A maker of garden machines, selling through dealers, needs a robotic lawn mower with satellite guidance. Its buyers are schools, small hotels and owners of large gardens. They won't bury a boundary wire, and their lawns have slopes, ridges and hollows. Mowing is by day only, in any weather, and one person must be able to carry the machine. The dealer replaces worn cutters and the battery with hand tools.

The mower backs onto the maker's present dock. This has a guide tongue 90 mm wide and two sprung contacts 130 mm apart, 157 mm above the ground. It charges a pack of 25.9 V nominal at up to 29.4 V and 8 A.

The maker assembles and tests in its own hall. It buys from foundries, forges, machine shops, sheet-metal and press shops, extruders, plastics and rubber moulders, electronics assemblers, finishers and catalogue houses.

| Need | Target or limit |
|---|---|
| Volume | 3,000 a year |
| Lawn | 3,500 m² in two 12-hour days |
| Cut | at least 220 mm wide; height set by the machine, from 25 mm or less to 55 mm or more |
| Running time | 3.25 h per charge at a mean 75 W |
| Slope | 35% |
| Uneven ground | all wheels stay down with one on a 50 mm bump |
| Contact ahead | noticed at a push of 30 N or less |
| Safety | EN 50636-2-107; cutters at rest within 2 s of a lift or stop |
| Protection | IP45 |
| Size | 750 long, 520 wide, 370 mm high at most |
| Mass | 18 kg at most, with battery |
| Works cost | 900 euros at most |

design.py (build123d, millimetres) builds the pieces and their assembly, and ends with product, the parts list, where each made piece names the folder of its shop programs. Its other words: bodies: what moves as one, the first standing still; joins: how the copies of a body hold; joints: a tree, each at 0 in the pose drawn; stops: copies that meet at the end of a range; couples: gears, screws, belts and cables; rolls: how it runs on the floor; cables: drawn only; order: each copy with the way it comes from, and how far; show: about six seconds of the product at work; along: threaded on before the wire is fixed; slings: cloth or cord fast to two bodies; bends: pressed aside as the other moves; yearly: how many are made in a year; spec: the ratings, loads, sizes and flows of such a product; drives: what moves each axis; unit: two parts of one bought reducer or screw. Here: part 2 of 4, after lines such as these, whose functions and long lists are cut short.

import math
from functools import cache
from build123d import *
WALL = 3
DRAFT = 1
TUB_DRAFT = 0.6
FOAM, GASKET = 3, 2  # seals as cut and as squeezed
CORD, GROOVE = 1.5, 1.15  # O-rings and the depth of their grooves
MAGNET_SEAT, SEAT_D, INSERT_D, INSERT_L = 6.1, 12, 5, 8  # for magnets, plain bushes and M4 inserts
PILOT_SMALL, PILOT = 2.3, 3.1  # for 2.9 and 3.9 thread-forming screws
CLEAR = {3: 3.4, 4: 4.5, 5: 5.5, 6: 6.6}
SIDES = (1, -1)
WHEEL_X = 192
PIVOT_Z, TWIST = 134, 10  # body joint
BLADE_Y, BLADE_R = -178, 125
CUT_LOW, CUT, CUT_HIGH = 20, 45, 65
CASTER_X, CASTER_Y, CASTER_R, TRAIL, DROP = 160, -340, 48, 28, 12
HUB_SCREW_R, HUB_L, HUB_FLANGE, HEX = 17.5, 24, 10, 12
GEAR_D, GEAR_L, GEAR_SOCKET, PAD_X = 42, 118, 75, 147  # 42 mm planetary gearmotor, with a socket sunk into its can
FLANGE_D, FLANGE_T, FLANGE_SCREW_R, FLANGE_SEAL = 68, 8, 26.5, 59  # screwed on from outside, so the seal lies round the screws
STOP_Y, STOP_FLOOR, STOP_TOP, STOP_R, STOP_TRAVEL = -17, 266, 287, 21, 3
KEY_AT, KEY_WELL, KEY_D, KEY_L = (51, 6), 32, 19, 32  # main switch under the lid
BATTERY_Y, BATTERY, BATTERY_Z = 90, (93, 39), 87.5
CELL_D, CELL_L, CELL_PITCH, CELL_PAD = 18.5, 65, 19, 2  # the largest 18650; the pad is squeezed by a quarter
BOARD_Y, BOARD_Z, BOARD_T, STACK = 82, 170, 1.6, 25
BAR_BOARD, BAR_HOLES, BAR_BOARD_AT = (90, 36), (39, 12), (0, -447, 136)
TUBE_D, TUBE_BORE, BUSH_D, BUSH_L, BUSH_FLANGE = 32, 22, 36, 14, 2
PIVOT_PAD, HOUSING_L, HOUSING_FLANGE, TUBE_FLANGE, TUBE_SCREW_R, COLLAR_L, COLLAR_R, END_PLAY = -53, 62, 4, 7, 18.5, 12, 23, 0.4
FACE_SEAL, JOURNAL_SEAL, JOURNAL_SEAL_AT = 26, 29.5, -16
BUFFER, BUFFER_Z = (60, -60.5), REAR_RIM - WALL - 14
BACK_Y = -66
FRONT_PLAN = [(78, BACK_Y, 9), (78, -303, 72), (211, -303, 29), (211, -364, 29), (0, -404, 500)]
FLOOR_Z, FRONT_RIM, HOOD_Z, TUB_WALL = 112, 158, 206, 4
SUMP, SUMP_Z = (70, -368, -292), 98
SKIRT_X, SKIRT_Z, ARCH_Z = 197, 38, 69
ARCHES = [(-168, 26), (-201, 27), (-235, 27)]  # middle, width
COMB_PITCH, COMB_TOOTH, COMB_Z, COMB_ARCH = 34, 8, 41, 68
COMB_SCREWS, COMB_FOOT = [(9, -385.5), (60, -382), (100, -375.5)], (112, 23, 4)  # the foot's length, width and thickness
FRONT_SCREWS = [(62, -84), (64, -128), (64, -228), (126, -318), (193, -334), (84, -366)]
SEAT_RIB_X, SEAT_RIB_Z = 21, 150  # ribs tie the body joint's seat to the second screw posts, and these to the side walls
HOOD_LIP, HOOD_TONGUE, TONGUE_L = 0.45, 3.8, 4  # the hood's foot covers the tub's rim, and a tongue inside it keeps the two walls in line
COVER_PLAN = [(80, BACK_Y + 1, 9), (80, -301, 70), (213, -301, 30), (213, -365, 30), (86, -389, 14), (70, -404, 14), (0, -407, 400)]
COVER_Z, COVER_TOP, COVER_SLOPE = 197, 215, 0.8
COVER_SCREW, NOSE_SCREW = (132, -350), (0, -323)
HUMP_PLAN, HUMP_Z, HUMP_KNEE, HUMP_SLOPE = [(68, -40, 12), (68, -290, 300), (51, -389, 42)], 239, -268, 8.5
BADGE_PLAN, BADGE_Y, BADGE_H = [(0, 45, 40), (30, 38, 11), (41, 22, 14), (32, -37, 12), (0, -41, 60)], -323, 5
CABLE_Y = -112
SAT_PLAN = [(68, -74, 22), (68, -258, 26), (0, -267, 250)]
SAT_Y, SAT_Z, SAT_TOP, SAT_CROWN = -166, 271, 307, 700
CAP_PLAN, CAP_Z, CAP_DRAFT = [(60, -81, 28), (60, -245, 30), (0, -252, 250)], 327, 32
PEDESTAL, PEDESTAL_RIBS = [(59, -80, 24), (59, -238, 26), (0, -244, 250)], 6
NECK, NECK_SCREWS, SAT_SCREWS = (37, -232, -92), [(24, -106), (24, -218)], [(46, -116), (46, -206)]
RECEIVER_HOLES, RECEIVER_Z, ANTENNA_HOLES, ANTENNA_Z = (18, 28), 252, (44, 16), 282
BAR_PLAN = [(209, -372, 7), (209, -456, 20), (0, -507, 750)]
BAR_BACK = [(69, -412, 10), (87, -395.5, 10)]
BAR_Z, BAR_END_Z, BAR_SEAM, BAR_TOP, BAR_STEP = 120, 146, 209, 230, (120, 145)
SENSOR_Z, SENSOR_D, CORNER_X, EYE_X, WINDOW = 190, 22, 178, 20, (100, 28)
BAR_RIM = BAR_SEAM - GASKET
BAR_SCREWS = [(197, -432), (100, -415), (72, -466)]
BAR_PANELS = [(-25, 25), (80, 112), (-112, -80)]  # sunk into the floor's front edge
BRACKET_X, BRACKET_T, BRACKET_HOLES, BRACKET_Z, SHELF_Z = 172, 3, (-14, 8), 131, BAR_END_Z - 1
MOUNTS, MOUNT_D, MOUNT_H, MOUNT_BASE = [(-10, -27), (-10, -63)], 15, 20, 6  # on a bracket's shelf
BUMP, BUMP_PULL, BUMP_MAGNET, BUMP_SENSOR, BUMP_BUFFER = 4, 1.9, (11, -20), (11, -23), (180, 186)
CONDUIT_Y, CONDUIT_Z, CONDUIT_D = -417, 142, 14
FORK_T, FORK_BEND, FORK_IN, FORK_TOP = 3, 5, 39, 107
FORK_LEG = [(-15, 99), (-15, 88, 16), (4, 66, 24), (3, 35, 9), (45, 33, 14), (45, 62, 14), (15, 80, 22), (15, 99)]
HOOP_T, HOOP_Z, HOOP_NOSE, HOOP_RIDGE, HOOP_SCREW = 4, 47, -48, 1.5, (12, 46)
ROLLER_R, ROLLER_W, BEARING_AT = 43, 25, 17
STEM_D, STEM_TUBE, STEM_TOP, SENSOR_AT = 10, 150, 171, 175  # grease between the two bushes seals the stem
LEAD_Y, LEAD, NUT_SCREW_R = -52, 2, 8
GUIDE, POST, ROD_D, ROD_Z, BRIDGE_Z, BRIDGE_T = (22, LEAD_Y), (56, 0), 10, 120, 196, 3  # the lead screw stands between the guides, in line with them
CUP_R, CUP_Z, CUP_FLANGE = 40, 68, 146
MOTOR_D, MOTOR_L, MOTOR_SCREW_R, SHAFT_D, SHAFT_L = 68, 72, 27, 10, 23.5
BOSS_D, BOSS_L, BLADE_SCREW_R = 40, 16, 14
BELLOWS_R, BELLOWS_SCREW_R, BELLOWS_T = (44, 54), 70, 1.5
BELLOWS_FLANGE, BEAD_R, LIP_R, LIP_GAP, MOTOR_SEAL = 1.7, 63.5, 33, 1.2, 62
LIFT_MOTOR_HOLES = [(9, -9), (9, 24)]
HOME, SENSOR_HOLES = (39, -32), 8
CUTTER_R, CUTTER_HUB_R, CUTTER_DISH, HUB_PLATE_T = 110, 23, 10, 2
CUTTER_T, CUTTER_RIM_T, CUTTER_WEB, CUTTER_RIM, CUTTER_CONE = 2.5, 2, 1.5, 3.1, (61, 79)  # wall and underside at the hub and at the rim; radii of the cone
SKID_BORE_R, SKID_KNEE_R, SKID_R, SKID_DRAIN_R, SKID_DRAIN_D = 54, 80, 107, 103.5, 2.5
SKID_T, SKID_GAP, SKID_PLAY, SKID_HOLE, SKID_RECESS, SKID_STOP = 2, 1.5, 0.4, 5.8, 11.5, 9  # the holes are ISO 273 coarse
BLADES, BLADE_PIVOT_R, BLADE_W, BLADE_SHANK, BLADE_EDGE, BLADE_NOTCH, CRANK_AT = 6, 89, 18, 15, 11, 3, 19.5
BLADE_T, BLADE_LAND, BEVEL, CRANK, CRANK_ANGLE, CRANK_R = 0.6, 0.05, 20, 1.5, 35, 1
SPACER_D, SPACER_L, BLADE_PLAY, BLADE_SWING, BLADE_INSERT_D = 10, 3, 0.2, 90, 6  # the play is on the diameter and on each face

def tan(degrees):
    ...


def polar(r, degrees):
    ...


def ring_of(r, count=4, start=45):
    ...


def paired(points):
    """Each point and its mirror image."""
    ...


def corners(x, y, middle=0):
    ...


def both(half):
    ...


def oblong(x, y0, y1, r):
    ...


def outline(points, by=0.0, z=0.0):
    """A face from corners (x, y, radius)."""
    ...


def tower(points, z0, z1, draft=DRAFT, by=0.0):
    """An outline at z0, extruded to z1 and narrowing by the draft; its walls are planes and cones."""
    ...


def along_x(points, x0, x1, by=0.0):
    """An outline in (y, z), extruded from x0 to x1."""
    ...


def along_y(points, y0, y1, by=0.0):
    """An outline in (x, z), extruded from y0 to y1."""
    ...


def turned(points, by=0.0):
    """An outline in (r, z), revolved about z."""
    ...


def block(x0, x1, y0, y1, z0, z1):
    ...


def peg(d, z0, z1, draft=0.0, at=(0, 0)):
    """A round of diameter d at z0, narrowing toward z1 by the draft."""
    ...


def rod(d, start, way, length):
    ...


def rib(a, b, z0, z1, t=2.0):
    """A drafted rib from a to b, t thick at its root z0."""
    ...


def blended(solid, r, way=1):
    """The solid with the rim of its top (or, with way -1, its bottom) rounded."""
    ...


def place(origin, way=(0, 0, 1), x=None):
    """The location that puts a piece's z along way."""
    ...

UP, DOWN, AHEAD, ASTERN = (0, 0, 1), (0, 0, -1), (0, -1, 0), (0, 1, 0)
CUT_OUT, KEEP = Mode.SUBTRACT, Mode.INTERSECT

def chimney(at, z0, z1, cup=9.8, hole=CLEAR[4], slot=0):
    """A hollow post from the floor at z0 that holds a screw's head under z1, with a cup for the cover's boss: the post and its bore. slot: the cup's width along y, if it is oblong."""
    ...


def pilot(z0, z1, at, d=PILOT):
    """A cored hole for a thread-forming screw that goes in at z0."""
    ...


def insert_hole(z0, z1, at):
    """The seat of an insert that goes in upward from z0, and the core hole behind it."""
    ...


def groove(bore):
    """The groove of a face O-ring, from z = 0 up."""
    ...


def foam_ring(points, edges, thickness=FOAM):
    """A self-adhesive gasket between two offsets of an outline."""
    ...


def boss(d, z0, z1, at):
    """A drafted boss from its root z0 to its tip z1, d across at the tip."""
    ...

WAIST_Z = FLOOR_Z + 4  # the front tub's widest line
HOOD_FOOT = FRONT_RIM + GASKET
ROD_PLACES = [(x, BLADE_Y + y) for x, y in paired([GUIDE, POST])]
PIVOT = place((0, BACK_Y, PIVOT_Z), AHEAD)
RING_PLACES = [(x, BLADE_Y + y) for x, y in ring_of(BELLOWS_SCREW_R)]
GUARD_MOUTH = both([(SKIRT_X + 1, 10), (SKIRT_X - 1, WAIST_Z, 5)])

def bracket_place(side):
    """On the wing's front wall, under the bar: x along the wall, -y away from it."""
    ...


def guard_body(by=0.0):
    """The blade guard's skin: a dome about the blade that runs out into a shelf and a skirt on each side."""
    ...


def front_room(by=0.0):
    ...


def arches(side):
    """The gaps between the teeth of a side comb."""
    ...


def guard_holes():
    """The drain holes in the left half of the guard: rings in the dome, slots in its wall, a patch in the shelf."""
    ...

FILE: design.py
def buffer_lug(x, by=0.0):
    """A hollow lug behind the tub; its rubber buffer meets the rear tub's rim at the end of the twist."""
    front = BACK_Y - 2 * (not by) - by + 0.2 * bool(by)
    return tower([(x - 9, front), (x + 9, front), (x + 9, BUFFER[1] + 6, 3), (x - 9, BUFFER[1] + 6, 3)], WAIST_Z - by, BUFFER_Z - by, TUB_DRAFT, by)


def front_chimneys():
    return [chimney(p, FLOOR_Z, HOOD_FOOT, 10.6) for p in paired(FRONT_SCREWS)]


def front_floor_holes():
    """What the lower mould forms in the floor: pilots for the combs and the bellows ring, recesses for the rods' screws."""
    return [pilot(FLOOR_Z - 2, FLOOR_Z + 11, p) for p in paired(COMB_SCREWS) + RING_PLACES] + [peg(10.5, FLOOR_Z - 1, FLOOR_Z + 3, 2, p) for p in ROD_PLACES]


def pivot_holes():
    return [rod(d, (x, BACK_Y + 1, PIVOT_Z + z), AHEAD, 7) for d, (x, z) in [(TUBE_BORE, (0, 0)), *((CLEAR[4], p) for p in ring_of(TUBE_SCREW_R))]]


def make_front_tub(drilled=True):
    plan = both(FRONT_PLAN)
    with BuildPart() as tub:
        add(guard_body())
        add(guard_body(WALL), mode=CUT_OUT)
        add(along_y(GUARD_MOUTH, -400, 0), mode=CUT_OUT)
        add([gap for s in SIDES for gap in arches(s)], mode=CUT_OUT)
        teeth = [(a[0] + b[0]) / 2 for a, b in zip(ARCHES, ARCHES[1:])]
        add([rib((s * 200, y), (s * 216, y), 122, SKIRT_Z, 3.2) & along_y([(s * 208.2, 123), (s * 216, 123), (s * 216, SKIRT_Z), (s * 210, SKIRT_Z)], -300, 0) & guard_body(1) for y in teeth for s in SIDES])
        add([tower([(s * 212, -154, 1), (s * 220, -154, 2), (s * 220, -131, 2), (s * 212, -131, 1)], SKIRT_Z, SKIRT_Z + WALL, 2) for s in SIDES])  # feet
        add(tower(plan, WAIST_Z, FRONT_RIM, TUB_DRAFT))
        add(blended(tower(plan, WAIST_Z, FLOOR_Z, 2), 3, -1))
        add(tower(plan, 166, WAIST_Z, TUB_DRAFT, -0.9) & guard_body(1.5) & block(-250, 250, -400, BACK_Y - 2, 0, FRONT_RIM))
        add(blended(tower(oblong(*SUMP, 14), FLOOR_Z + 1, SUMP_Z, 12, 0.6), 5, -1))
        add([tower([(s * 66, -353), (s * 120, -350, 2), (s * 120, -329, 2), (s * 66, -322)], FLOOR_Z + 1, FLOOR_Z - 1.2, 30) for s in SIDES])  # ribs from the sump to the casters
        add(block(-75, 75, -400, 0, FRONT_RIM, 170) + tower(plan, FRONT_RIM, 170, 0, -1), mode=CUT_OUT)
        add(place((0, BACK_Y, PIVOT_Z + 1), ASTERN) * tower(oblong(26, -19, 21, 4), -2, 0, 10))
        add([buffer_lug(x) for x, _ in paired([BUFFER])])
        add([front_room(), *(s for p in paired([BUFFER]) for s in (buffer_lug(p[0], 2.5), peg(4.8, BUFFER_Z - 3, BUFFER_Z + 1, 0, p)))], mode=CUT_OUT)
        inside = FLOOR_Z + 2
        add([post for post, _ in front_chimneys()])
        add([boss(17, inside, STEM_TUBE, p) for p in paired([(CASTER_X, CASTER_Y)])])
        add([rib((s * CASTER_X, CASTER_Y), (s * x, y), inside, 140, 2.4) for x, y in FRONT_SCREWS[3:5] for s in SIDES])
        add([boss(17, inside, ROD_Z, p) for p in ROD_PLACES])
        add([boss(8, inside, FLOOR_Z + 13.5, p) for p in paired(COMB_SCREWS) + RING_PLACES])
        add([boss(6.6, FLOOR_Z + 1, FLOOR_Z - BELLOWS_FLANGE, p) for p in RING_PLACES])  # the bellows ring is screwed down on these
        x, y = FRONT_SCREWS[1]
        add([rib((s * end_x, end_y), (s * x, y), inside, SEAT_RIB_Z, 2.6) for end_x, end_y in ((SEAT_RIB_X, BACK_Y - 2), (FRONT_PLAN[0][0] - 2, y)) for s in SIDES])
        add([bore for _, bores in front_chimneys() for bore in bores] + front_floor_holes(), mode=CUT_OUT)
        add([peg(SEAT_D, FLOOR_Z - 1, STEM_TUBE + 1, 0, p) for p in paired([(CASTER_X, CASTER_Y)])], mode=CUT_OUT)
        add([peg(CLEAR[5], FLOOR_Z, ROD_Z, 0, p) for p in ROD_PLACES], mode=CUT_OUT)  # the rods float here until the cup has aligned them
        add(peg(2 * CUP_R + 6, FLOOR_Z - 1, FLOOR_Z + 4, 0, (0, BLADE_Y)), mode=CUT_OUT)
        add([*pivot_holes(), PIVOT * groove(FACE_SEAL)], mode=CUT_OUT)
        if drilled:
            add([bracket_place(s) * rod(CLEAR[4], (s * x, -1, BRACKET_Z - SHELF_Z), ASTERN, 6.5) for x in BRACKET_HOLES for s in SIDES], mode=CUT_OUT)
        add(rod(CONDUIT_D, (0, -400, CONDUIT_Z), ASTERN, 11), mode=CUT_OUT)
        add(guard_holes() + [hole.mirror(Plane.YZ) for hole in guard_holes()], mode=CUT_OUT)
    return tub.part


FRONT_GASKET_EDGES = (HOOD_LIP, HOOD_TONGUE - 0.1)


def make_front_gasket():
    return foam_ring(both(FRONT_PLAN), FRONT_GASKET_EDGES)


WELL_Z = HOOD_Z - 13


@cache
def hood_body(by=0.0):
    with BuildPart() as body:
        add(blended(tower(both(FRONT_PLAN), HOOD_FOOT - 2.5 * by, HOOD_Z - by, TUB_DRAFT, 1.6 + 1.2 * by), 4 - by))
        add(blended(tower(oblong(47, -260, -84, 12), HOOD_Z - 6, HUMP_Z - WALL - by, 5, by), 4 - by))
        add([peg(11 + 2 * by, HOOD_Z + 1, WELL_Z - by, 2, p) for p in paired([COVER_SCREW])], mode=CUT_OUT)
    return body.part

def make_front_hood():
    sensors = [(x + s * SENSOR_HOLES, y) for x, y in paired([(CASTER_X, CASTER_Y)]) for s in SIDES]
    with BuildPart() as hood:
        add(hood_body())
        add([tower(both(FRONT_PLAN), HOOD_FOOT, HOOD_FOOT + 2.5, 2, HOOD_LIP), tower(both(FRONT_PLAN), HOOD_FOOT + 1, FRONT_RIM - TONGUE_L, 2, HOOD_TONGUE)])
        add(hood_body(WALL), mode=CUT_OUT)
        add([rib((s * BUMP_BUFFER[0], -365.5), (s * FRONT_SCREWS[4][0], FRONT_SCREWS[4][1]), HOOD_Z - 2, BUMP_BUFFER[1] - 12, 2.6) for s in SIDES])  # take the bar's buffers
        add([boss(9.4, HOOD_Z - 2, HOOD_FOOT, p) for p in paired(FRONT_SCREWS)] + [boss(6, HOOD_Z - 2, SENSOR_AT + 6, p) for p in sensors])
        add([insert_hole(HOOD_FOOT, HOOD_Z - WALL, p) for p in paired(FRONT_SCREWS)] + [pilot(SENSOR_AT + 5, HOOD_Z - WALL, p, PILOT_SMALL) for p in sensors], mode=CUT_OUT)
        add([peg(CLEAR[4], HOOD_Z + 1, WELL_Z - 4, 0, p) for p in paired([COVER_SCREW]) + [NOSE_SCREW]], mode=CUT_OUT)
        add([peg(d, HUMP_Z, HUMP_Z - 7, 0, p) for d, p in [(12, (0, CABLE_Y)), *((CLEAR[4], p) for p in paired(NECK_SCREWS))]], mode=CUT_OUT)
    return hood.part


DECK = Pos(0, BACK_Y, COVER_TOP) * Rot(COVER_SLOPE, 0, 0) * Pos(0, -BACK_Y, 0)
BADGE = Pos(0, BADGE_Y, HUMP_Z + (BADGE_Y - HUMP_KNEE) * tan(HUMP_SLOPE)) * Rot(HUMP_SLOPE, 0, 0)


def front_cover_body(by=0.0):
    return DECK * blended(tower(both(COVER_PLAN), -25, -by, 2, by - 0.4), 4 - by) - block(-250, 250, -450, 0, 150, COVER_Z - by)


def make_front_cover():
    plan = both(COVER_PLAN)
    with BuildPart() as cover:
        add(front_cover_body())
        add(front_cover_body(WALL), mode=CUT_OUT)
        add(DECK * (tower(plan, -0.7, 1, 0, 6) - tower(plan, -1, 2, 0, 7.2) - block(-70, 70, -90, 0, -2, 2)), mode=CUT_OUT)
        add([DECK * tower([(s * 203, -338), (s * 206.5, -338), (s * 206.5, -330), (s * 203, -330)], 1, -1.3, 5) for s in SIDES], mode=CUT_OUT)  # notches at the wing tips
        add([boss(8, HOOD_Z + 3, WELL_Z, p) for p in paired([COVER_SCREW])] + [boss(9, HOOD_Z + 3, HOOD_Z, NOSE_SCREW)])
        add([pilot(WELL_Z, HOOD_Z + 1.5, p) for p in paired([COVER_SCREW])] + [peg(CLEAR[4], 200, 220, 0, NOSE_SCREW)], mode=CUT_OUT)
        add(tower(oblong(49, -262, -82, 13), 220, 205, 2), mode=CUT_OUT)
    return cover.part


@cache
def hump_body(by=0.0):
    crest = [(0, 150), (0, HUMP_Z), (HUMP_KNEE, HUMP_Z, 200), (-420, HUMP_Z - (420 + HUMP_KNEE) * tan(HUMP_SLOPE)), (-420, 150)]
    with BuildPart() as body:
        add(blended(tower(both(HUMP_PLAN), 203, 245, 6, by) & along_x(crest, -99, 99, by), 4 - by))
        add(tower(oblong(99, -420, BACK_Y - 0.5, 9), 200, 245, 2, by), mode=KEEP)
        add(BADGE * blended(tower(both(BADGE_PLAN), -4, BADGE_H - by, 25, by - 3), 3.5 - by))
    return body.part


def make_hump_cover():
    with BuildPart() as cover:
        add(hump_body())
        add(hump_body(WALL), mode=CUT_OUT)
        add(boss(8, BADGE.position.Z + BADGE_H - 1.5, 208, NOSE_SCREW))
        add([DECK * block(-99, 99, -450, 0, -30, 0), pilot(205, BADGE.position.Z + 1, NOSE_SCREW)], mode=CUT_OUT)
        add([peg(d, HUMP_Z + 1, HUMP_Z - 4, 0, p) for d, p in [(12, (0, CABLE_Y)), *((CLEAR[4], p) for p in paired(NECK_SCREWS))]], mode=CUT_OUT)
    return cover.part


def make_badge():
    with BuildPart() as badge:
        add(blended(tower(both(BADGE_PLAN), 0, 2, 10, 4.5), 1))
    return badge.part


def make_front_comb_left():
    plan, top = both(FRONT_PLAN), FLOOR_Z
    last = 2.5 * COMB_PITCH + COMB_TOOTH / 2
    shape = [(0.3, top + 1), (1.1, COMB_Z), (last, COMB_Z), (last + 3, 80, 45), (126, top - 5, 40), (150, top - WALL - 0.5), (150, top + 1)]
    gap, (length, width, thick) = (COMB_PITCH - COMB_TOOTH) / 2, COMB_FOOT
    with BuildPart() as comb:
        add(tower(plan, top, COMB_Z, TUB_DRAFT))
        add(tower(plan, COMB_Z - 1, top - WALL, TUB_DRAFT, 3.1), mode=CUT_OUT)
        add(tower(plan, top - 4, top + 1, 0, 17), mode=CUT_OUT)
        add((tower(plan, top, top - thick, 2, 1) - tower(plan, top - thick - 1, top + 1, 2, width)) & tower([(-5, -420), (length, -420), (length, -350), (-5, -350)], top, top - thick, 2))
        for k in range(3):
            x = (k + 0.5) * COMB_PITCH
            y = -395 + x * x / 1000
            add(rib((x, y + 2), (x, y + width), top - 1, COMB_Z, 3.4) & along_x([(y, top), (y + width - 0.5, top), (y + 7, COMB_Z), (y, COMB_Z)], 0, 99))
        add(along_y(shape, -420, -350), mode=KEEP)
        add([along_y([(x - gap - 0.5, 30), (x + gap + 0.5, 30), (x + gap - 0.4, COMB_ARCH, 12), (x - gap + 0.4, COMB_ARCH, 12)], -420, -350) for x in (0, COMB_PITCH, 2 * COMB_PITCH)], mode=CUT_OUT)
        add([peg(CLEAR[4], top - thick - 1, top + 1, DRAFT, p) for p in COMB_SCREWS], mode=CUT_OUT)
    return comb.part


def make_front_comb_right():
    with BuildPart() as comb:
        add(make_front_comb_left().mirror(Plane.YZ))
    return comb.part


# ---------------------------------------------------------------- Satellite module


def crown(top, by=0.0):
    """All that lies under an arc along the module, highest at its middle."""
    drop = 150 * 150 / SAT_CROWN
    return along_x([(SAT_Y - 220, 200), (SAT_Y - 220, top - drop * 0.97), (SAT_Y, top + drop / 2, SAT_CROWN), (SAT_Y + 220, top - drop * 0.97), (SAT_Y + 220, 200)], -99, 99, by)


def make_pedestal():
    pitch = (SAT_Z - HUMP_Z) / PEDESTAL_RIBS
    with BuildPart() as sleeve:
        for k in range(PEDESTAL_RIBS):
            z = HUMP_Z + (k + 0.5) * pitch
            add([tower(both(PEDESTAL), z + way * pitch / 6, z + way * pitch / 2, 38) for way in SIDES] + [tower(both(PEDESTAL), z - pitch / 6, z + pitch / 6, 0)])
        add(tower(both(PEDESTAL), SAT_Z + 1, HUMP_Z - 1, DRAFT, 2.7), mode=CUT_OUT)
    return sleeve.part


def neck(by=0.0):
    return blended(tower(oblong(*NECK, 10), SAT_Z + 1 + 2 * by, HUMP_Z + by, 2, by), 4 - by, -1)


SAT_SKIRT, SAT_GASKET_EDGES = 1.4, (1.9, 5)


def make_satellite_gasket():
    return foam_ring(both(SAT_PLAN), SAT_GASKET_EDGES)


def make_satellite_base():
    with BuildPart() as base:
        add(tower(both(SAT_PLAN), SAT_Z, SAT_Z + WALL, 2, SAT_SKIRT + 0.3))
        add([neck(), tower(both(PEDESTAL), SAT_Z + 1, SAT_Z - 4, 3, 2.75) - tower(both(PEDESTAL), SAT_Z - 5, SAT_Z + 2, 2, 4.6)])  # the rim centres the pedestal
        add(neck(WALL), mode=CUT_OUT)
        add([boss(8, HUMP_Z + 2, HUMP_Z + 15, p) for p in paired(NECK_SCREWS)])
        add([boss(6, HUMP_Z + 2, RECEIVER_Z, p) for p in corners(*RECEIVER_HOLES, SAT_Y)] + [boss(6, SAT_Z + 2, ANTENNA_Z, p) for p in corners(*ANTENNA_HOLES, SAT_Y)])
        add([pilot(HUMP_Z - 1, HUMP_Z + 12.5, p) for p in paired(NECK_SCREWS)], mode=CUT_OUT)
        add([pilot(z, z - 9, p, PILOT_SMALL) for z, holes in ((RECEIVER_Z, RECEIVER_HOLES), (ANTENNA_Z, ANTENNA_HOLES)) for p in corners(*holes, SAT_Y)], mode=CUT_OUT)
        add([peg(CLEAR[4], SAT_Z - 1, SAT_Z + 4, 0, p) for p in paired(SAT_SCREWS)] + [peg(12, HUMP_Z - 1, HUMP_Z + 4, 0, (0, CABLE_Y))], mode=CUT_OUT)
    return base.part


CAP_SCREWS = [(0, SAT_Y - 42), (0, SAT_Y + 42)]
CAP_SEAT = SAT_TOP - 2


@cache
def satellite_body(by=0.0):
    return blended(tower(both(SAT_PLAN), SAT_Z - by, 315, 2, by) & crown(SAT_TOP, by), 4 - by)


def make_satellite_housing():
    with BuildPart() as housing:
        add(satellite_body())
        add([satellite_body(WALL), tower(both(SAT_PLAN), SAT_Z, SAT_Z + WALL + GASKET, 2, SAT_SKIRT)], mode=CUT_OUT)
        add([boss(8, SAT_TOP - 3, SAT_Z + WALL, p) for p in paired(SAT_SCREWS)] + [boss(12, SAT_TOP - 2.5, CAP_SEAT - WALL, p) for p in CAP_SCREWS])
        add([pilot(SAT_Z, SAT_TOP - 5, p) for p in paired(SAT_SCREWS)], mode=CUT_OUT)
        add([s for p in CAP_SCREWS for s in (peg(8.6, CAP_SEAT, 320, 0, p), peg(CLEAR[4], 295, 320, 0, p))], mode=CUT_OUT)
    return housing.part


@cache
def cap_body(by=0.0):
    return blended(tower(both(CAP_PLAN), 298, CAP_Z + 2, CAP_DRAFT, by * 1.18) & crown(CAP_Z, by), 3 - by)


def cap_slots():
    """Upright slots through the cap's sloping sides."""
    slot = tower([(-1.4, 0, 1), (1.4, 0, 1), (1.4, 7.5, 1), (-1.4, 7.5, 1)], CAP_Z + 2, 300, TUB_DRAFT)
    sides = [Pos(s * 44.6, y, 0) * Rot(0, 0, -90 * s) for y in range(SAT_Y - 50, SAT_Y + 56, 9) for s in SIDES]
    rear = [Pos(x, -95, 0) for x in range(-25, 26, 10)]
    front = [Pos(x, -237 + x * x / 470, 0) * Rot(0, 0, 180 + x / 4.2) for x in range(-30, 31, 10)]
    bends = [Pos(s * 30, y, 0) * Rot(0, 0, s * a) * Pos(0, 14.6, 0) for s in SIDES for y, a in ((-111, -45), (-219, -140))]
    return [p * slot for p in sides + rear + front + bends]


def make_satellite_cap():
    with BuildPart() as cap:
        add(cap_body())
        add([cap_body(2), crown(SAT_TOP)], mode=CUT_OUT)
        add(cap_slots(), mode=CUT_OUT)
        add((tower(both(CAP_PLAN), 318, 332, 0, 20) - tower(both(CAP_PLAN), 317, 333, 0, 21)) - crown(CAP_Z, 0.6), mode=CUT_OUT)
        add([boss(8, CAP_Z - 2.4, CAP_SEAT, p) for p in CAP_SCREWS])
        add([pilot(CAP_SEAT, CAP_Z - 3.5, p) for p in CAP_SCREWS], mode=CUT_OUT)
    return cap.part


NAME_PLATE, NAME_PLATE_T = [(57, -10, 2), (55, 9, 2), (0, 13, 700)], 1


def make_name_plate():
    with BuildPart() as plate:
        extrude(outline(both(NAME_PLATE)), NAME_PLATE_T, dir=UP)
    return plate.part


# ---------------------------------------------------------------- Sensor bar

BAR_OUTLINE = both(BAR_BACK + BAR_PLAN)
BAR_R = BAR_PLAN[-1][2]
BAR_NOSE = BAR_PLAN[-1][1] + BAR_R * (math.hypot(1, (BAR_PLAN[1][1] - BAR_PLAN[2][1]) / BAR_PLAN[1][0]) - 1)
BAR_FLOOR = both([(250, 260), (250, BAR_END_Z), (BAR_STEP[1], BAR_END_Z, 14), (BAR_STEP[0], BAR_Z, 12)])
STUDS = [(s, x) for s in SIDES for x in BRACKET_HOLES]
MOUNT_PLACES = [bracket_place(s) * Pos(s * x, y, 0) for s in SIDES for x, y in MOUNTS]
MOUNT_WALL = 2.5
CORNER_PLACES = [Pos(0, BAR_NOSE + BAR_R, SENSOR_Z) * Rot(0, 0, s * math.degrees(math.asin(CORNER_X / BAR_R))) * place((0, 0.1 - BAR_R, 0), AHEAD) for s in SIDES]
WINDOW_PLACE = place((0, BAR_NOSE, SENSOR_Z), AHEAD)
WINDOW_DEPTH = 6


@cache
def bar_body(by=0.0):
    return blended(tower(BAR_OUTLINE, BAR_SEAM + by, 110, TUB_DRAFT, by) & along_y(BAR_FLOOR, -520, -360, by), 4 - by, -1)


def bar_chimneys():
    floors = [(p, BAR_END_Z if abs(p[0]) > BAR_STEP[1] else BAR_Z) for p in paired(BAR_SCREWS)]
    return [chimney(p, z, BAR_SEAM) for p, z in floors]


def mount_well(side, by=0.0):
    """A well in the bar's floor for two rubber mounts, with room for their travel."""
    (x, rear), (_, front), r = *MOUNTS, MOUNT_D / 2 + 2.5
    return bracket_place(side) * Pos(side * x, 0, 0) * tower(oblong(r, front - r - BUMP + 0.5, rear + r - 0.5, r - 0.1), 2 if by else 0, MOUNT_H + by, DRAFT, -by)


def buffer_place(side):
    """On the bar's back, facing the hood."""
    (x, z), (x0, y0, _), (x1, y1, _) = BUMP_BUFFER, BAR_BACK[-1], BAR_PLAN[0]
    slope = (y1 - y0) / (x1 - x0)
    return Pos(side * x, y0 + (x - x0) * slope, z) * Rot(0, 0, side * math.degrees(math.atan(slope))) * place((0, (z - BAR_SEAM) * tan(TUB_DRAFT), 0), (0, 1, -tan(TUB_DRAFT)))


def stadium(by=0.0):
    return oblong(WINDOW[0] / 2 - by, by - WINDOW[1] / 2, WINDOW[1] / 2 - by, WINDOW[1] / 2 - by - 0.2)


def make_bar_shell(drilled=True):
    posts = corners(*BAR_HOLES, BAR_BOARD_AT[1])
    with BuildPart() as shell:
        add(bar_body())
        add([bar_body(WALL), block(-250, 250, -520, -360, BAR_RIM, BAR_TOP)], mode=CUT_OUT)
        add([post for post, _ in bar_chimneys()])
        add([mount_well(s, MOUNT_WALL) for s in SIDES] + [boss(6, BAR_Z + 2, BAR_BOARD_AT[2], p) for p in posts])
        add([bore for _, bores in bar_chimneys() for bore in bores], mode=CUT_OUT)
        add([mount_well(s) for s in SIDES] + [p * peg(CLEAR[4], MOUNT_H - 1, MOUNT_H + WALL) for p in MOUNT_PLACES], mode=CUT_OUT)
        add([pilot(BAR_BOARD_AT[2], BAR_Z + WALL, p, PILOT_SMALL) for p in posts], mode=CUT_OUT)
        edge = tower(BAR_OUTLINE, BAR_Z - 1, BAR_Z + 1, 10, 5.5) - tower(BAR_OUTLINE, BAR_Z + 2, BAR_Z - 2, 10, 13)
        add([edge & block(x0, x1, -520, -450, BAR_Z - 1, BAR_Z + 1) for x0, x1 in BAR_PANELS], mode=CUT_OUT)
        if drilled:
            add([p * peg(SENSOR_D, 2, -5) for p in CORNER_PLACES], mode=CUT_OUT)
        add(WINDOW_PLACE * tower(stadium(), 2, -7, 2, -0.1), mode=CUT_OUT)
        add(rod(CONDUIT_D, (0, CONDUIT_Y, CONDUIT_Z), ASTERN, 8), mode=CUT_OUT)
    return shell.part


BAR_GASKET_EDGES = (0.3, 4.3)


def make_bar_gasket():
    return foam_ring(BAR_OUTLINE, BAR_GASKET_EDGES)


@cache
def bar_lid_body(by=0.0):
    top = along_x([(-520, 190), (-520, BAR_TOP - 5), (-340, BAR_TOP + 3), (-340, 190)], -250, 250, by)
    return blended(tower(BAR_OUTLINE, BAR_SEAM - by, 240, 2, by - 0.3) & top, 5 - by)


def make_bar_lid():
    with BuildPart() as lid:
        add([bar_lid_body(), tower(BAR_OUTLINE, BAR_SEAM, BAR_SEAM + 4, 2, -0.8)])
        add(bar_lid_body(WALL), mode=CUT_OUT)
        add([boss(9.4, BAR_TOP, BAR_SEAM, p) & bar_lid_body(1) for p in paired(BAR_SCREWS)])
        add([pilot(BAR_SEAM, BAR_TOP, p) & bar_lid_body(WALL) for p in paired(BAR_SCREWS)], mode=CUT_OUT)
    return lid.part


def bar_face(by=0.0):
    """All that lies behind the bar's front, in the window's frame."""
    return WINDOW_PLACE.inverse() * peg(2 * (BAR_R - by), 150, 230, 0, (0, BAR_NOSE + BAR_R))


def make_sensor_window():
    with BuildPart() as window:
        add(tower(stadium(), 1, -WINDOW_DEPTH - 2, 2, 0.05))
        add(tower(stadium(), -3, 2, 2, -2) - bar_face(0.05))
        add(bar_face(-1), mode=KEEP)
        add(tower(stadium(), 2, -WINDOW_DEPTH, 3, 1.6), mode=CUT_OUT)
        add(rib((0, 1 - WINDOW[1] / 2), (0, WINDOW[1] / 2 - 1), -WINDOW_DEPTH - 1, -1, 4))  # between the two eyes
        add([peg(SENSOR_D - 4, 0, -10, 0, (s * EYE_X, 0)) for s in SIDES], mode=CUT_OUT)
    return window.part


BRACKET = dict(inner=-24, outer=26, reach=30, drop=22, cheek=19, radius=3, tongue=2, tip=73)
SHELF_TONGUE = [(BRACKET["inner"], -BRACKET["tip"], 10), (BRACKET["tongue"], -BRACKET["tip"], 10), (BRACKET["tongue"], -BRACKET["reach"], 5)]  # carries the front mount
SHELF_HOLES = [*((CLEAR[4], p) for p in MOUNTS), (MAGNET_SEAT, BUMP_MAGNET)]


def make_bar_bracket_left():
    t, b = BRACKET_T, BRACKET
    r = b["radius"]
    with BuildPart() as bracket:
        add(along_x([(0, -b["drop"]), (0, 0, r + t), (-b["reach"], 0), (-b["reach"], -t), (-t, -t, r), (-t, -b["drop"])], b["inner"], b["outer"] - 9))
        add(along_y([(b["outer"] - 9, 0), (b["outer"], 0, r + t), (b["outer"], -b["cheek"]), (b["outer"] - t, -b["cheek"]), (b["outer"] - t, -t, r), (b["outer"] - 9, -t)], -b["reach"], -r - t - 1))
        add(tower([(b["inner"], -10), *SHELF_TONGUE, (b["outer"] - 9, -b["reach"]), (b["outer"] - 9, -10)], -t, 0, 0))
        add([peg(d, 1, -t - 1, 0, p) for d, p in SHELF_HOLES] + [rod(4, (x, 1, BRACKET_Z - SHELF_Z), AHEAD, t + 2) for x in BRACKET_HOLES], mode=CUT_OUT)
    return bracket.part


def make_bar_bracket_right():
    with BuildPart() as bracket:
        add(make_bar_bracket_left().mirror(Plane.YZ))
    return bracket.part


# ---------------------------------------------------------------- Casters (the swivel is z, the wheel trails toward +y)

FORK_OUT = FORK_IN + FORK_T
FORK_HOLES = [(CLEAR[5], (TRAIL, CASTER_R)), (CLEAR[4], HOOP_SCREW)]


def make_caster_fork():
    section = both([(FORK_OUT, FORK_TOP, FORK_BEND + FORK_T), (FORK_OUT, 20), (FORK_IN, 20), (FORK_IN, FORK_TOP - FORK_T, FORK_BEND)])
    with BuildPart() as fork:
        add(along_y(section, -30, 60))
        add(along_x([(FORK_LEG[0][0], 120)] + FORK_LEG[1:-1] + [(FORK_LEG[-1][0], 120)], -50, 50), mode=KEEP)
        add([rod(d, (-50, *p), (1, 0, 0), 100) for d, p in FORK_HOLES] + [peg(CLEAR[6], 100, 110)], mode=CUT_OUT)
    return fork.part


def make_caster_hoop():
    plan = oblong(FORK_OUT + HOOP_T, HOOP_NOSE, 100, 17)
    side = [(-70, 40), (4, 40, 20), (TRAIL, 30, 22), (50, 42, 12), (66, HOOP_Z, 2), (48, 54, 14), (TRAIL, 66, 16), (4, 51, 16), (-70, 51)]
    with BuildPart() as hoop:
        for z in (70, 25):
            add(tower(plan, HOOP_Z, z, TUB_DRAFT) - tower(plan, z, HOOP_Z, TUB_DRAFT, HOOP_T - abs(z - HOOP_Z) * tan(TUB_DRAFT)))
        add(along_x(side, -60, 60) + along_y(both([(25, 49), (15, 60, 3)]), -70, -40), mode=KEEP)
        add([(tower(plan, HOOP_Z, HOOP_Z + way, 20, -HOOP_RIDGE) - tower(plan, 40, 54, 0, 2)) & block(-60, 60, -70, 0, 40, 54) for way in (1.2, -1.2)])
        add([rod(d, (-50, *p), (1, 0, 0), 100) for d, p in FORK_HOLES], mode=CUT_OUT)
    return hoop.part


def make_caster_half():
    w, seat = ROLLER_W, BEARING_AT - 0.2
    with BuildPart() as half:
        add(turned([(9.3, 0), (9.6, seat), (10.97, seat), (10.97, w - 1), (11.5, w - 0.5), (16, w - 0.5), (18, w - 2, 3), (ROLLER_R - 6, w - 2, 3), (ROLLER_R - 4, w, 1), (ROLLER_R, w), (ROLLER_R - 0.5, 0), (ROLLER_R - 2.5, 0), (ROLLER_R - 2.9, w - 4.5, 1), (13.7, w - 4.5, 1), (13.3, 0)]))
        add([rib(polar(13, a), polar(ROLLER_R - 2, a), w - 4, 2, 1.6) for a in range(0, 360, 60)])
        add([peg(1.9, 0, -2, 2, (s * 8, 8)) for s in SIDES])  # pegs that find the other half's holes
        add([peg(2.1, 0, 2.5, 2, (s * 8, -8)) for s in SIDES], mode=CUT_OUT)
    return half.part


def make_caster_tyre():
    w = ROLLER_W
    with BuildPart() as tyre:
        add(turned([(ROLLER_R - 1.4, 0), (ROLLER_R - 0.9, w), (CASTER_R - 2, w, 2.5), (CASTER_R + 0.8, 0, 130), (CASTER_R - 2, -w, 2.5), (ROLLER_R - 0.9, -w)]))
    return tyre.part


AXLE = [(0, FORK_IN), (3.6, FORK_IN), (3.99, FORK_IN - 0.4), (3.99, BEARING_AT), (5.5, BEARING_AT)]
AXLE_TAP, STEM_TAP = 11, 11


def make_caster_axle():
    with BuildPart() as axle:
        add(turned(AXLE + [(r, -z) for r, z in reversed(AXLE)]))
        add([tapped(5, AXLE_TAP, place((0, 0, s * FORK_IN), (0, 0, s))) for s in SIDES], mode=CUT_OUT)
    return axle.part


def tapped(d, depth, at):
    """A blind thread under at, with the drill's hole and point below it."""
    core = {3: 2.5, 4: 3.3, 5: 4.2, 6: 5}[d] / 2
    return at * turned([(0, 0), (d / 2, 0), (d / 2, -depth), (core, -depth), (core, -depth - 3), (0, -depth - 3 - core * tan(31))])


CLIP_Z = STEM_TUBE + 1 + DROP
STEM = [(0, FORK_TOP), (9, FORK_TOP), (9, FLOOR_Z - 1), (STEM_D / 2 - 0.03, FLOOR_Z - 1), (STEM_D / 2 - 0.03, CLIP_Z), (4, CLIP_Z), (4, CLIP_Z + 1.05), (STEM_D / 2 - 0.03, CLIP_Z + 1.05), (STEM_D / 2 - 0.03, STEM_TOP - 0.5), (STEM_D / 2 - 0.5, STEM_TOP), (0, STEM_TOP)]


def make_caster_stem():
    with BuildPart() as stem:
        add(turned(STEM))
        add([tapped(6, STEM_TAP, place((0, 0, FORK_TOP), DOWN)), peg(MAGNET_SEAT, STEM_TOP, STEM_TOP - 3)], mode=CUT_OUT)
    return stem.part


# ---------------------------------------------------------------- Blade lift (about the blade's axis)

SLEEVE_TOP = BRIDGE_Z - (CUT_HIGH - CUT) - 1  # the bushes' flanges end the stroke
MAGNET_Z, CUFF_Z = SLEEVE_TOP - 11, CUP_Z - LIP_GAP


def cup_body(by=0.0):
    return blended(peg(2 * (CUP_R + 0.8 - by), CUP_FLANGE + 1 + 2 * by, CUP_Z + by, TUB_DRAFT), 3.5 - by, -1)


def make_motor_cup():
    plan = both([(44, 44, 43.9), (44, -38, 8), (GUIDE[0] + 9, LEAD_Y - 13, 12)])
    x, y = GUIDE
    top = CUP_FLANGE + WALL
    with BuildPart() as cup:
        add([cup_body(), peg(2 * LIP_R - 1, CUP_Z, CUFF_Z, 5)])
        add(tower(plan, CUP_FLANGE, top, 2))
        add([boss(17.5, top - 1, SLEEVE_TOP, p) for p in paired([GUIDE])] + [boss(9, top - 1, MAGNET_Z, HOME)])
        gusset = along_x([(y - 2, top - 1), (y - 2, SLEEVE_TOP - 4), (y + 8, SLEEVE_TOP - 4), (-4, top + 2), (-4, top - 1)], -50, 50)
        add([rib((s * x, y), (s * (CUP_R + 2), -4), top - 1, SLEEVE_TOP, 2.8) & gusset for s in SIDES] + [rib((-x - 5, 0.5 - CUP_R), (x + 5, 0.5 - CUP_R), top - 1, top + 16, 2.4)])  # tie the sleeves to the cup's wall
        add([cup_body(WALL), Pos(0, 0, CUP_Z + WALL - GROOVE) * groove(MOTOR_SEAL)], mode=CUT_OUT)
        add([peg(SEAT_D, CUP_FLANGE - 1, SLEEVE_TOP + 1, 0, p) for p in paired([GUIDE])], mode=CUT_OUT)
        add([peg(MAGNET_SEAT, MAGNET_Z, MAGNET_Z - 3, 0, HOME), peg(5, CUP_FLANGE - 1, MAGNET_Z - 5, DRAFT, HOME)], mode=CUT_OUT)
        add([peg(d, CUP_FLANGE - 1, top + 1, 0, (x, LEAD_Y)) for d, x in ((9, 0), (CLEAR[3], NUT_SCREW_R), (CLEAR[3], -NUT_SCREW_R))], mode=CUT_OUT)
        add([peg(d, CUFF_Z, CUP_Z + 4, 0, p) for d, p in [(26.2, (0, 0)), *((CLEAR[4], p) for p in ring_of(MOTOR_SCREW_R))]], mode=CUT_OUT)
    return cup.part


ROD_L, ROD_TAP = BRIDGE_Z - ROD_Z, 11
ROD = [(0, 0), (ROD_D / 2 - 0.5, 0), (ROD_D / 2 - 0.03, 0.5), (ROD_D / 2 - 0.03, ROD_L - 0.5), (ROD_D / 2 - 0.5, ROD_L), (0, ROD_L)]


def make_guide_rod():
    with BuildPart() as guide:
        add(turned(ROD))
        add([tapped(5, ROD_TAP, place((0, 0, 0), DOWN)), tapped(5, ROD_TAP, place((0, 0, ROD_L)))], mode=CUT_OUT)
    return guide.part


BRIDGE = both([(30, -18, 10), (POST[0] - 10, 10, 8), (POST[0] + 10, 10, 9), (POST[0] + 10, -12, 20), (GUIDE[0] + 12, LEAD_Y - 16, 12)])
BRIDGE_HOLES = [*((CLEAR[5], p) for p in paired([GUIDE, POST])), (11, (0, LEAD_Y)), *((CLEAR[3], (x, LEAD_Y + y)) for x, y in paired(LIFT_MOTOR_HOLES))]
BRIDGE_TAPS = [(HOME[0] + s * SENSOR_HOLES, HOME[1]) for s in SIDES]


def make_lift_bridge():
    with BuildPart() as bridge:
        extrude(outline(BRIDGE), BRIDGE_T, dir=UP)
        add([peg(d, 0, BRIDGE_T, 0, p) for d, p in BRIDGE_HOLES + [(3, p) for p in BRIDGE_TAPS]], mode=CUT_OUT)
    return bridge.part


def bellows_line(by=0.0):
    """The bellows' inner face from its lip under the cup up to its flange; by moves it outward."""
    low, high = CUP_Z + 5, FLOOR_Z - 5
    folds = [(BELLOWS_R[k % 2] - 1.5 + by * 1.9, low + (high - low) * k / 6) for k in range(1, 7)]
    return [(LIP_R, CUP_Z - by), (CUP_R - 0.2 + by, CUP_Z - by), (CUP_R - 0.1 + by, low - by * 0.6), *folds]


def make_bellows():
    neck_r, rim, under = BELLOWS_R[0] - 1.5, BELLOWS_SCREW_R + 5, FLOOR_Z - BELLOWS_FLANGE
    bead = [(BEAD_R - 1, FLOOR_Z), (BEAD_R - 0.4, FLOOR_Z + 0.6), (BEAD_R + 0.4, FLOOR_Z + 0.6), (BEAD_R + 1, FLOOR_Z)]  # seals inside the ring's screws
    with BuildPart() as bellows:
        add(turned(bellows_line() + [(neck_r, FLOOR_Z), *bead, (rim, FLOOR_Z), (rim, under), (neck_r + 2.85, under)] + bellows_line(BELLOWS_T)[::-1]))
        add([peg(6.8, FLOOR_Z + 1, FLOOR_Z - 3, 0, p) for p in ring_of(BELLOWS_SCREW_R)], mode=CUT_OUT)
    return bellows.part

RING_R, CUFF_R, RING_T = (BELLOWS_SCREW_R - 12, BELLOWS_SCREW_R + 6), (BOSS_D / 2 + 2, CUP_R + 1), 2


def clamp_ring(radii, screw_r):
    with BuildPart() as ring:
        with BuildSketch():
            Circle(radii[1])
            Circle(radii[0], mode=CUT_OUT)
            with Locations(*ring_of(screw_r)):
                Circle(CLEAR[4] / 2, mode=CUT_OUT)
        extrude(amount=RING_T)
    return ring.part


def make_bellows_ring():
    return clamp_ring(RING_R, BELLOWS_SCREW_R)


def make_cuff_plate():
    return clamp_ring(CUFF_R, MOTOR_SCREW_R)


BOSS = [(SHAFT_D / 2, 0), (BOSS_D / 2 - 0.5, 0), (BOSS_D / 2, 0.5), (BOSS_D / 2, BOSS_L - 0.5), (BOSS_D / 2 - 0.5, BOSS_L), (SHAFT_D / 2, BOSS_L)]
KEY_W, KEY_TO = 3, 6.4  # DIN 6885 keyway for a 10 mm shaft


def make_blade_boss():
    with BuildPart() as boss_:
        add(turned(BOSS))
        add([block(0, KEY_TO, -KEY_W / 2, KEY_W / 2, 0, BOSS_L), *(peg(5, 0, BOSS_L, 0, p) for p in ring_of(BLADE_SCREW_R))], mode=CUT_OUT)
    return boss_.part


# ---------------------------------------------------------------- Cutting disc (about its axis, z from the plane of the cut)

# Each blade turns on a spacer that its screw clamps between the skid ring and an insert in the disc. A stone folds it in between the two
BLADE_PIVOTS = [Rot(0, 0, 360 * k / BLADES) * Pos(BLADE_PIVOT_R, 0, 0) for k in range(BLADES)]
SKID_PAD, CUTTER_PAD, PAD_D = CRANK - BLADE_PLAY, CRANK + BLADE_T + BLADE_PLAY, BLADE_SHANK - 0.5
BLADE_INSERT_Z, SKID_Z, SKID_TOP = SKID_PAD + SPACER_L, -SKID_GAP - SKID_T, CUTTER_DISH - SKID_GAP
CUTTER_BORE, HUB_PLATE_Z, HUB_PLATE_HOLES = SHAFT_D + 0.5, CUTTER_WEB - HUB_PLATE_T, [(0, 0), *ring_of(BLADE_SCREW_R)]


def make_cutting_disc():
    """A dish whose hub is centred on the boss and takes the hub plate; a rib under it centres the skid ring."""
    (knee, foot), seat, pilot_r = CUTTER_CONE, BOSS_D / 2 + 0.1, SKID_BORE_R - SKID_PLAY
    web, dish, rim = CUTTER_WEB + CUTTER_T, CUTTER_DISH + CUTTER_T, CUTTER_RIM + CUTTER_RIM_T
    hub = [(0, CUTTER_WEB), (seat + 0.1, CUTTER_WEB), (seat + 0.4, HUB_PLATE_Z), (CUTTER_HUB_R - 0.3, HUB_PLATE_Z, 1), (CUTTER_HUB_R, CUTTER_DISH, 4)]
    centring = [(pilot_r - 1.8, CUTTER_DISH, 0.5), (pilot_r - 1.7, SKID_TOP - SKID_T, 0.5), (pilot_r - 0.1, SKID_TOP - SKID_T, 0.5), (pilot_r, CUTTER_DISH, 0.5)]
    under_side = [(knee, CUTTER_DISH, 5), (foot, CUTTER_RIM, 7.5), (CUTTER_R, CUTTER_RIM)]
    top_side = [(CUTTER_R - 0.1, rim, 1), (foot + 0.5, rim, 5), (knee + 0.5, dish, 7.5), (seat + 0.2, dish, 4), (seat, web, 0.3), (0, web)]
    floor, pad_r, post_r = BLADE_INSERT_Z + INSERT_L + 1, PAD_D / 2, BLADE_INSERT_D
    post = turned([(0, CUTTER_PAD), (pad_r, CUTTER_PAD), (pad_r + 0.8, rim - 0.6), (post_r + 0.2, rim + 1.2, 2), (post_r, floor + CUTTER_RIM_T, 2), (0, floor + CUTTER_RIM_T)])
    seats = [peg(SPACER_D + 0.3, CUTTER_PAD - 1, BLADE_INSERT_Z, DRAFT), peg(BLADE_INSERT_D, CUTTER_PAD, floor)]
    with BuildPart() as disc:
        add(turned(hub + centring + under_side + top_side))
        add([p * post for p in BLADE_PIVOTS])
        add([p * solid for p in BLADE_PIVOTS for solid in seats], mode=CUT_OUT)
        add([peg(CUTTER_BORE, 0, web + 1), *(peg(CLEAR[5], 0, web + 1, 0, p) for p in ring_of(BLADE_SCREW_R))], mode=CUT_OUT)
    return disc.part


def make_skid_ring():
    """Covers the blades' shanks, and glides on the stubble."""
    section = [(SKID_BORE_R, SKID_TOP - SKID_T), (SKID_KNEE_R, SKID_Z, 10), (SKID_R - 0.1, SKID_Z, 0.5), (SKID_R, -SKID_GAP), (SKID_KNEE_R + 0.4, -SKID_GAP, 10 - SKID_T), (SKID_BORE_R + 0.2, SKID_TOP)]
    x, y, root = -(BLADE_SHANK + SKID_T) / 2, CRANK_AT - SKID_STOP / 2, SKID_Z + SKID_T / 2
    tee = [((x, y - SKID_STOP / 2), (x, y + SKID_STOP / 2)), ((x, y), (x - 15, y))]  # a buttressed stop meets the blunt shank of a folded blade
    stops = [rib((a[0], s * a[1]), (b[0], s * b[1]), root, CUTTER_PAD + BLADE_PLAY, SKID_T) for a, b in tee for s in SIDES]
    hollow = turned([(0, SKID_Z), (SKID_KNEE_R, SKID_Z), (SKID_KNEE_R, root + 0.2), (SKID_BORE_R, SKID_TOP - SKID_T / 2), (0, SKID_TOP - SKID_T / 2)])
    pad = peg(PAD_D + 2 * (SKID_PAD + SKID_GAP + 1) * tan(10), -SKID_GAP - 1, SKID_PAD, 10)
    holes = [peg(SKID_RECESS, SKID_Z - 0.1, SKID_PAD - SKID_T, 10), peg(SKID_HOLE, SKID_Z, SKID_PAD + 1), peg(SKID_DRAIN_D, SKID_Z - 1, 0, 0, (SKID_DRAIN_R - BLADE_PIVOT_R, 0))]
    with BuildPart() as ring:
        add(turned(section))
        add([p * pad for p in BLADE_PIVOTS])
        add([p * stop - hollow for p in BLADE_PIVOTS for stop in stops])
        add([p * hole for p in BLADE_PIVOTS for hole in holes], mode=CUT_OUT)
    return ring.part


def make_hub_plate():
    with BuildPart() as plate:
        with BuildSketch():
            Circle(BOSS_D / 2)
            with Locations(*HUB_PLATE_HOLES):
                Circle(CLEAR[5] / 2, mode=CUT_OUT)
        extrude(amount=HUB_PLATE_T)
    return plate.part


BLADE_L, BLADE_EYE = math.sqrt(BLADE_R**2 - (BLADE_W / 2) ** 2) - BLADE_PIVOT_R, SPACER_D + BLADE_PLAY
CRANK_RUN = CRANK / tan(CRANK_ANGLE)


def blade_plan(tip=BLADE_L):
    """A blade's outline about its pivot: a round heel, a blunt shank, and a wider head with a notch between two points."""
    heel, half = BLADE_SHANK / 2, BLADE_W / 2
    side = [(-heel, heel, heel - 0.5), (tip - BLADE_EDGE - (half - heel), heel, 0.5), (tip - BLADE_EDGE, half, 0.5), (tip, half, 0.3)]
    return [(x, -y, r) for x, y, r in side] + [(tip - BLADE_NOTCH, 0, 2)] + side[::-1]


def blade_edges():
    """The two cutting edges, one for each way of turning, with the metal on their left; they run on past the head."""
    start, end = BLADE_L - BLADE_EDGE - (BLADE_W - BLADE_SHANK) / 2, BLADE_L + 1
    return [(Vector(start, -BLADE_W / 2), Vector(end, -BLADE_W / 2)), (Vector(end, BLADE_W / 2), Vector(start, BLADE_W / 2))]


def make_blade():
    inner, outer, shift = CRANK_R, CRANK_R + BLADE_T, BLADE_T * tan(CRANK_ANGLE / 2)
    under_side = [(-BLADE_SHANK, CRANK), (CRANK_AT, CRANK, inner), (CRANK_AT + CRANK_RUN, 0, outer), (BLADE_L + 1, 0)]
    top_side = [(BLADE_L + 1, BLADE_T), (CRANK_AT + CRANK_RUN + shift, BLADE_T, inner), (CRANK_AT + shift, CRANK + BLADE_T, outer), (-BLADE_SHANK, CRANK + BLADE_T)]
    with BuildPart() as blade:
        extrude(outline(blade_plan(), z=-1), CRANK + BLADE_T + 2, dir=UP)
        add(along_y(under_side + top_side, -BLADE_W, BLADE_W), mode=KEEP)
        add(peg(BLADE_EYE, 0, CRANK + 1), mode=CUT_OUT)
        for a, b in blade_edges():
            wedge = along_x([(-1, BLADE_LAND - tan(BEVEL)), (2, BLADE_LAND + 2 * tan(BEVEL)), (-1, 1)], 0, (b - a).length)
            add(Plane(a, x_dir=b - a, z_dir=UP) * wedge, mode=CUT_OUT)
    return blade.part


# ---------------------------------------------------------------- Bought parts

HEADS = {"ISO4762": {4: (7, 4, 3), 5: (8.5, 5, 4), 6: (10, 6, 5)}, "ISO7380": {4: (7.6, 2.2, 2.5), 5: (9.5, 2.75, 3), 6: (10.5, 3.3, 4)}, "ISO7045": {3: (5.6, 2.4, 0)}, "TAPPING": {2.9: (5.5, 2.4, 0), 3.9: (7.4, 3.2, 0)}}


def hexagon(across, z0, z1):
    return tower(ring_of(across / math.sqrt(3), 6, 0), z0, z1, 0)


def make_screw(name):
    """A screw by its standard name, such as "ISO4762 M4x10"."""
    kind, size = name.split()
    d, length = map(float, size.lstrip("M").split("x"))
    head, high, key = HEADS[kind][d]
    tip = [(0.1 * d, -length), (d / 2, 0.8 * d - length)] if kind == "TAPPING" else [(0.39 * d, -length), (d / 2, 0.12 * d - length)]
    with BuildPart() as screw:
        add(turned([(0, -length), *tip, (d / 2, 0), (head / 2, 0), (head / 2, high, {"ISO4762": 0.1, "ISO7380": 0.85}.get(kind, 0.5) * high), (0, high)]))
        add(hexagon(key, high * 0.45, high) if key else [block(-a, a, -b, b, high / 2, high) for a, b in ((0.45 * d, 0.1 * d), (0.1 * d, 0.45 * d))], mode=CUT_OUT)
    return screw.part


def make_nut(d, across, high, collar=0):
    with BuildPart() as nut:
        add([hexagon(across, 0, high), peg(across - 0.4, 0, high + collar)])
        add(peg(d, 0, high + collar), mode=CUT_OUT)
    return nut.part


def make_sleeve(bore, outside, z0, z1, flange=0, thick=1):
    """A plain ring, insert or bush; its flange lies past z1."""
    with BuildPart() as sleeve:
        add([peg(outside, z0, z1)] + ([peg(flange, z1, z1 + thick)] if flange else []))
        add([peg(bore, z0, z1 + thick)] if bore else [], mode=CUT_OUT)
    return sleeve.part


def make_buffer():
    with BuildPart() as buffer:
        add(turned([(0, 3), (5, 3, 1), (5, 0), (2.43, 0), (2.43, -2.5), (2.9, -2.5), (1.8, -5.5), (0, -5.5)]))
    return buffer.part


def make_o_ring(bore):
    with BuildPart() as ring:
        Torus((bore + CORD) / 2, CORD / 2)
    return ring.part


def make_e_clip():
    with BuildPart() as clip:
        add(peg(16, 0, 1))
        add([peg(8, 0, 1), tower([(0, -3.3), (9, -3.3), (9, 3.3), (0, 3.3)], 0, 1, 0)], mode=CUT_OUT)
    return clip.part


def make_vent():
    with BuildPart() as vent:
        add([hexagon(17, 0, 6), peg(12, 0, -10)])
        add([peg(6, 4, -10), rod(2.5, (0, -9, 3), ASTERN, 18)], mode=CUT_OUT)
    return vent.part


def make_standoff():
    with BuildPart() as standoff:
        add([hexagon(5.5, 0, STACK), peg(3, 0, -6)])
        add(peg(3, STACK, STACK - 8), mode=CUT_OUT)
    return standoff.part


HUB_Z = WHEEL_X - WALL - HUB_L - PAD_X  # the gear shaft's shoulder, from its flange


def make_wheel_gearmotor():
    r = GEAR_D / 2
    with BuildPart() as case:
        add(turned([(0, -GEAR_L), (r - 2, -GEAR_L), (r, 2 - GEAR_L), (r, -64), (r - 1, -64), (r - 1, -58), (r, -58), (r, 0), (FLANGE_D / 2, 0), (FLANGE_D / 2, FLANGE_T), (14, FLANGE_T), (14, HUB_Z - 1), (8, HUB_Z - 1), (8, -20), (0, -20)]))
        add([groove(FLANGE_SEAL), *(peg(CLEAR[4], 0, FLANGE_T, 0, p) for p in ring_of(FLANGE_SCREW_R))], mode=CUT_OUT)
        add(block(-7, 7, r - 10, r, -GEAR_SOCKET - 5, -GEAR_SOCKET + 5), mode=CUT_OUT)  # the lead is plugged in once the can is through the wall
    return case.part


def make_wheel_shaft():
    end = HUB_Z + HUB_L - 0.5
    with BuildPart() as shaft:
        add([peg(15.95, -19.95, HUB_Z), hexagon(HEX - 0.06, HUB_Z, end)])
        add(peg(6, end, end - 18), mode=CUT_OUT)
    return shaft.part


MOTOR_Z, BOSS_Z = CUP_Z + WALL, CUT + CUTTER_WEB + CUTTER_T


def make_blade_motor():
    r = MOTOR_D / 2
    with BuildPart() as motor:
        add(turned([(6, -4), (13, -4), (13, 0), (r, 0), (r, 10), (r - 1, 10), (r - 1, MOTOR_L - 10), (r, MOTOR_L - 10), (r, MOTOR_L - 3, 2), (12, MOTOR_L - 3), (11, MOTOR_L), (0, MOTOR_L), (0, 62), (6, 62), (6, 56), (18, 56), (18, 14), (6, 14)]))
        add([peg(4, 0, 9, 0, p) for p in ring_of(MOTOR_SCREW_R)], mode=CUT_OUT)
    return motor.part


def make_blade_rotor():
    shoulder, end = BOSS_Z + BOSS_L - MOTOR_Z, -SHAFT_L
    with BuildPart() as rotor:
        add([peg(11.96, shoulder, 61.9), peg(35, 14.1, 55.9), peg(SHAFT_D - 0.02, end, shoulder), block(4, KEY_TO - 0.2, 0.02 - KEY_W / 2, KEY_W / 2 - 0.02, end + 2, shoulder - 2)])
        add(peg(5, end, end + 13), mode=CUT_OUT)
    return rotor.part


def make_lift_motor():
    with BuildPart() as motor:
        add([tower(oblong(16, -15, 31, 2), 0, 22, 0), rod(24, (0, 31, 12.5), ASTERN, 34)])
        add([peg(8, 0, 16), *(peg(3, 0, 6, 0, p) for p in paired(LIFT_MOTOR_HOLES))], mode=CUT_OUT)
    return motor.part


def make_lead_screw():
    with BuildPart() as screw:
        add(peg(7.96, 15.95, ROD_Z - BRIDGE_Z - BRIDGE_T))
    return screw.part


def make_lead_nut():
    with BuildPart() as nut:
        add([peg(22, 0, 4), peg(10.2, 0, 15)])
        add([peg(8, 0, 15), *(peg(3, 0, 4, 0, (s * NUT_SCREW_R, 0)) for s in SIDES)], mode=CUT_OUT)
    return nut.part


def make_hall_sensor():
    with BuildPart() as sensor:
        add(tower(oblong(11.5, -7, 7, 2), 0, 6, 0))
        add([peg(3.2, 0, 6, 0, (s * SENSOR_HOLES, 0)) for s in SIDES], mode=CUT_OUT)
    return sensor.part


def make_stop_switch():
    with BuildPart() as switch:
        add(turned([(0, -22), (8, -22), (8, 0), (11, 0), (11, 3), (4.1, 3), (4.1, -4), (5.6, -4), (5.6, -7 - STOP_TRAVEL), (0, -7 - STOP_TRAVEL)]))
    return switch.part


def make_stop_plunger():
    with BuildPart() as plunger:
        add([peg(11, -6, -4), peg(8.06, -4, STOP_TOP - 2.5 - STOP_FLOOR)])
    return plunger.part


def make_key_switch():
    with BuildPart() as switch:
        add(turned([(0, -KEY_L), (KEY_D / 2, -KEY_L), (KEY_D / 2, 0), (12.5, 0), (12.5, 2), (6.05, 2), (6.05, -8), (7.05, -8), (7.05, -14), (0, -14)]))
    return switch.part


def make_key():
    """The key in its barrel."""
    with BuildPart() as key:
        add([peg(14, -13.95, -8.05), peg(12, -8.05, 2), along_x([(-11, 2.3), (11, 2.3), (11, 11, 4), (-11, 11, 4)], -1.5, 1.5), block(-1, 1, -4, 4, 2, 3)])
    return key.part


def make_potted(size):
    """A sensor in a plain potted case, on z = 0."""
    with BuildPart() as case:
        add(tower(oblong(size[0] / 2, -size[1] / 2, size[1] / 2, 1), 0, size[2], 0))
    return case.part


def make_mount_rubber():
    with BuildPart() as rubber:
        add([peg(MOUNT_D, MOUNT_BASE, MOUNT_H), peg(4, MOUNT_H, MOUNT_H + 10)])
    return rubber.part


def make_bump_buffer():
    with BuildPart() as buffer:
        add(turned([(0, 0), (6, 0), (5, 5.8, 3), (0, 5.8)]))
    return buffer.part


def make_display():
    with BuildPart() as display:
        add(tower(oblong(52.5, -33, 33, 2), 0, 6, 0))
        add(block(-48, 48, -27, 27, 5.6, 6), mode=CUT_OUT)
    return display.part


CELLS_Z, CELLS_H = BATTERY_Z + 2.5, 3 * CELL_PITCH + 0.5
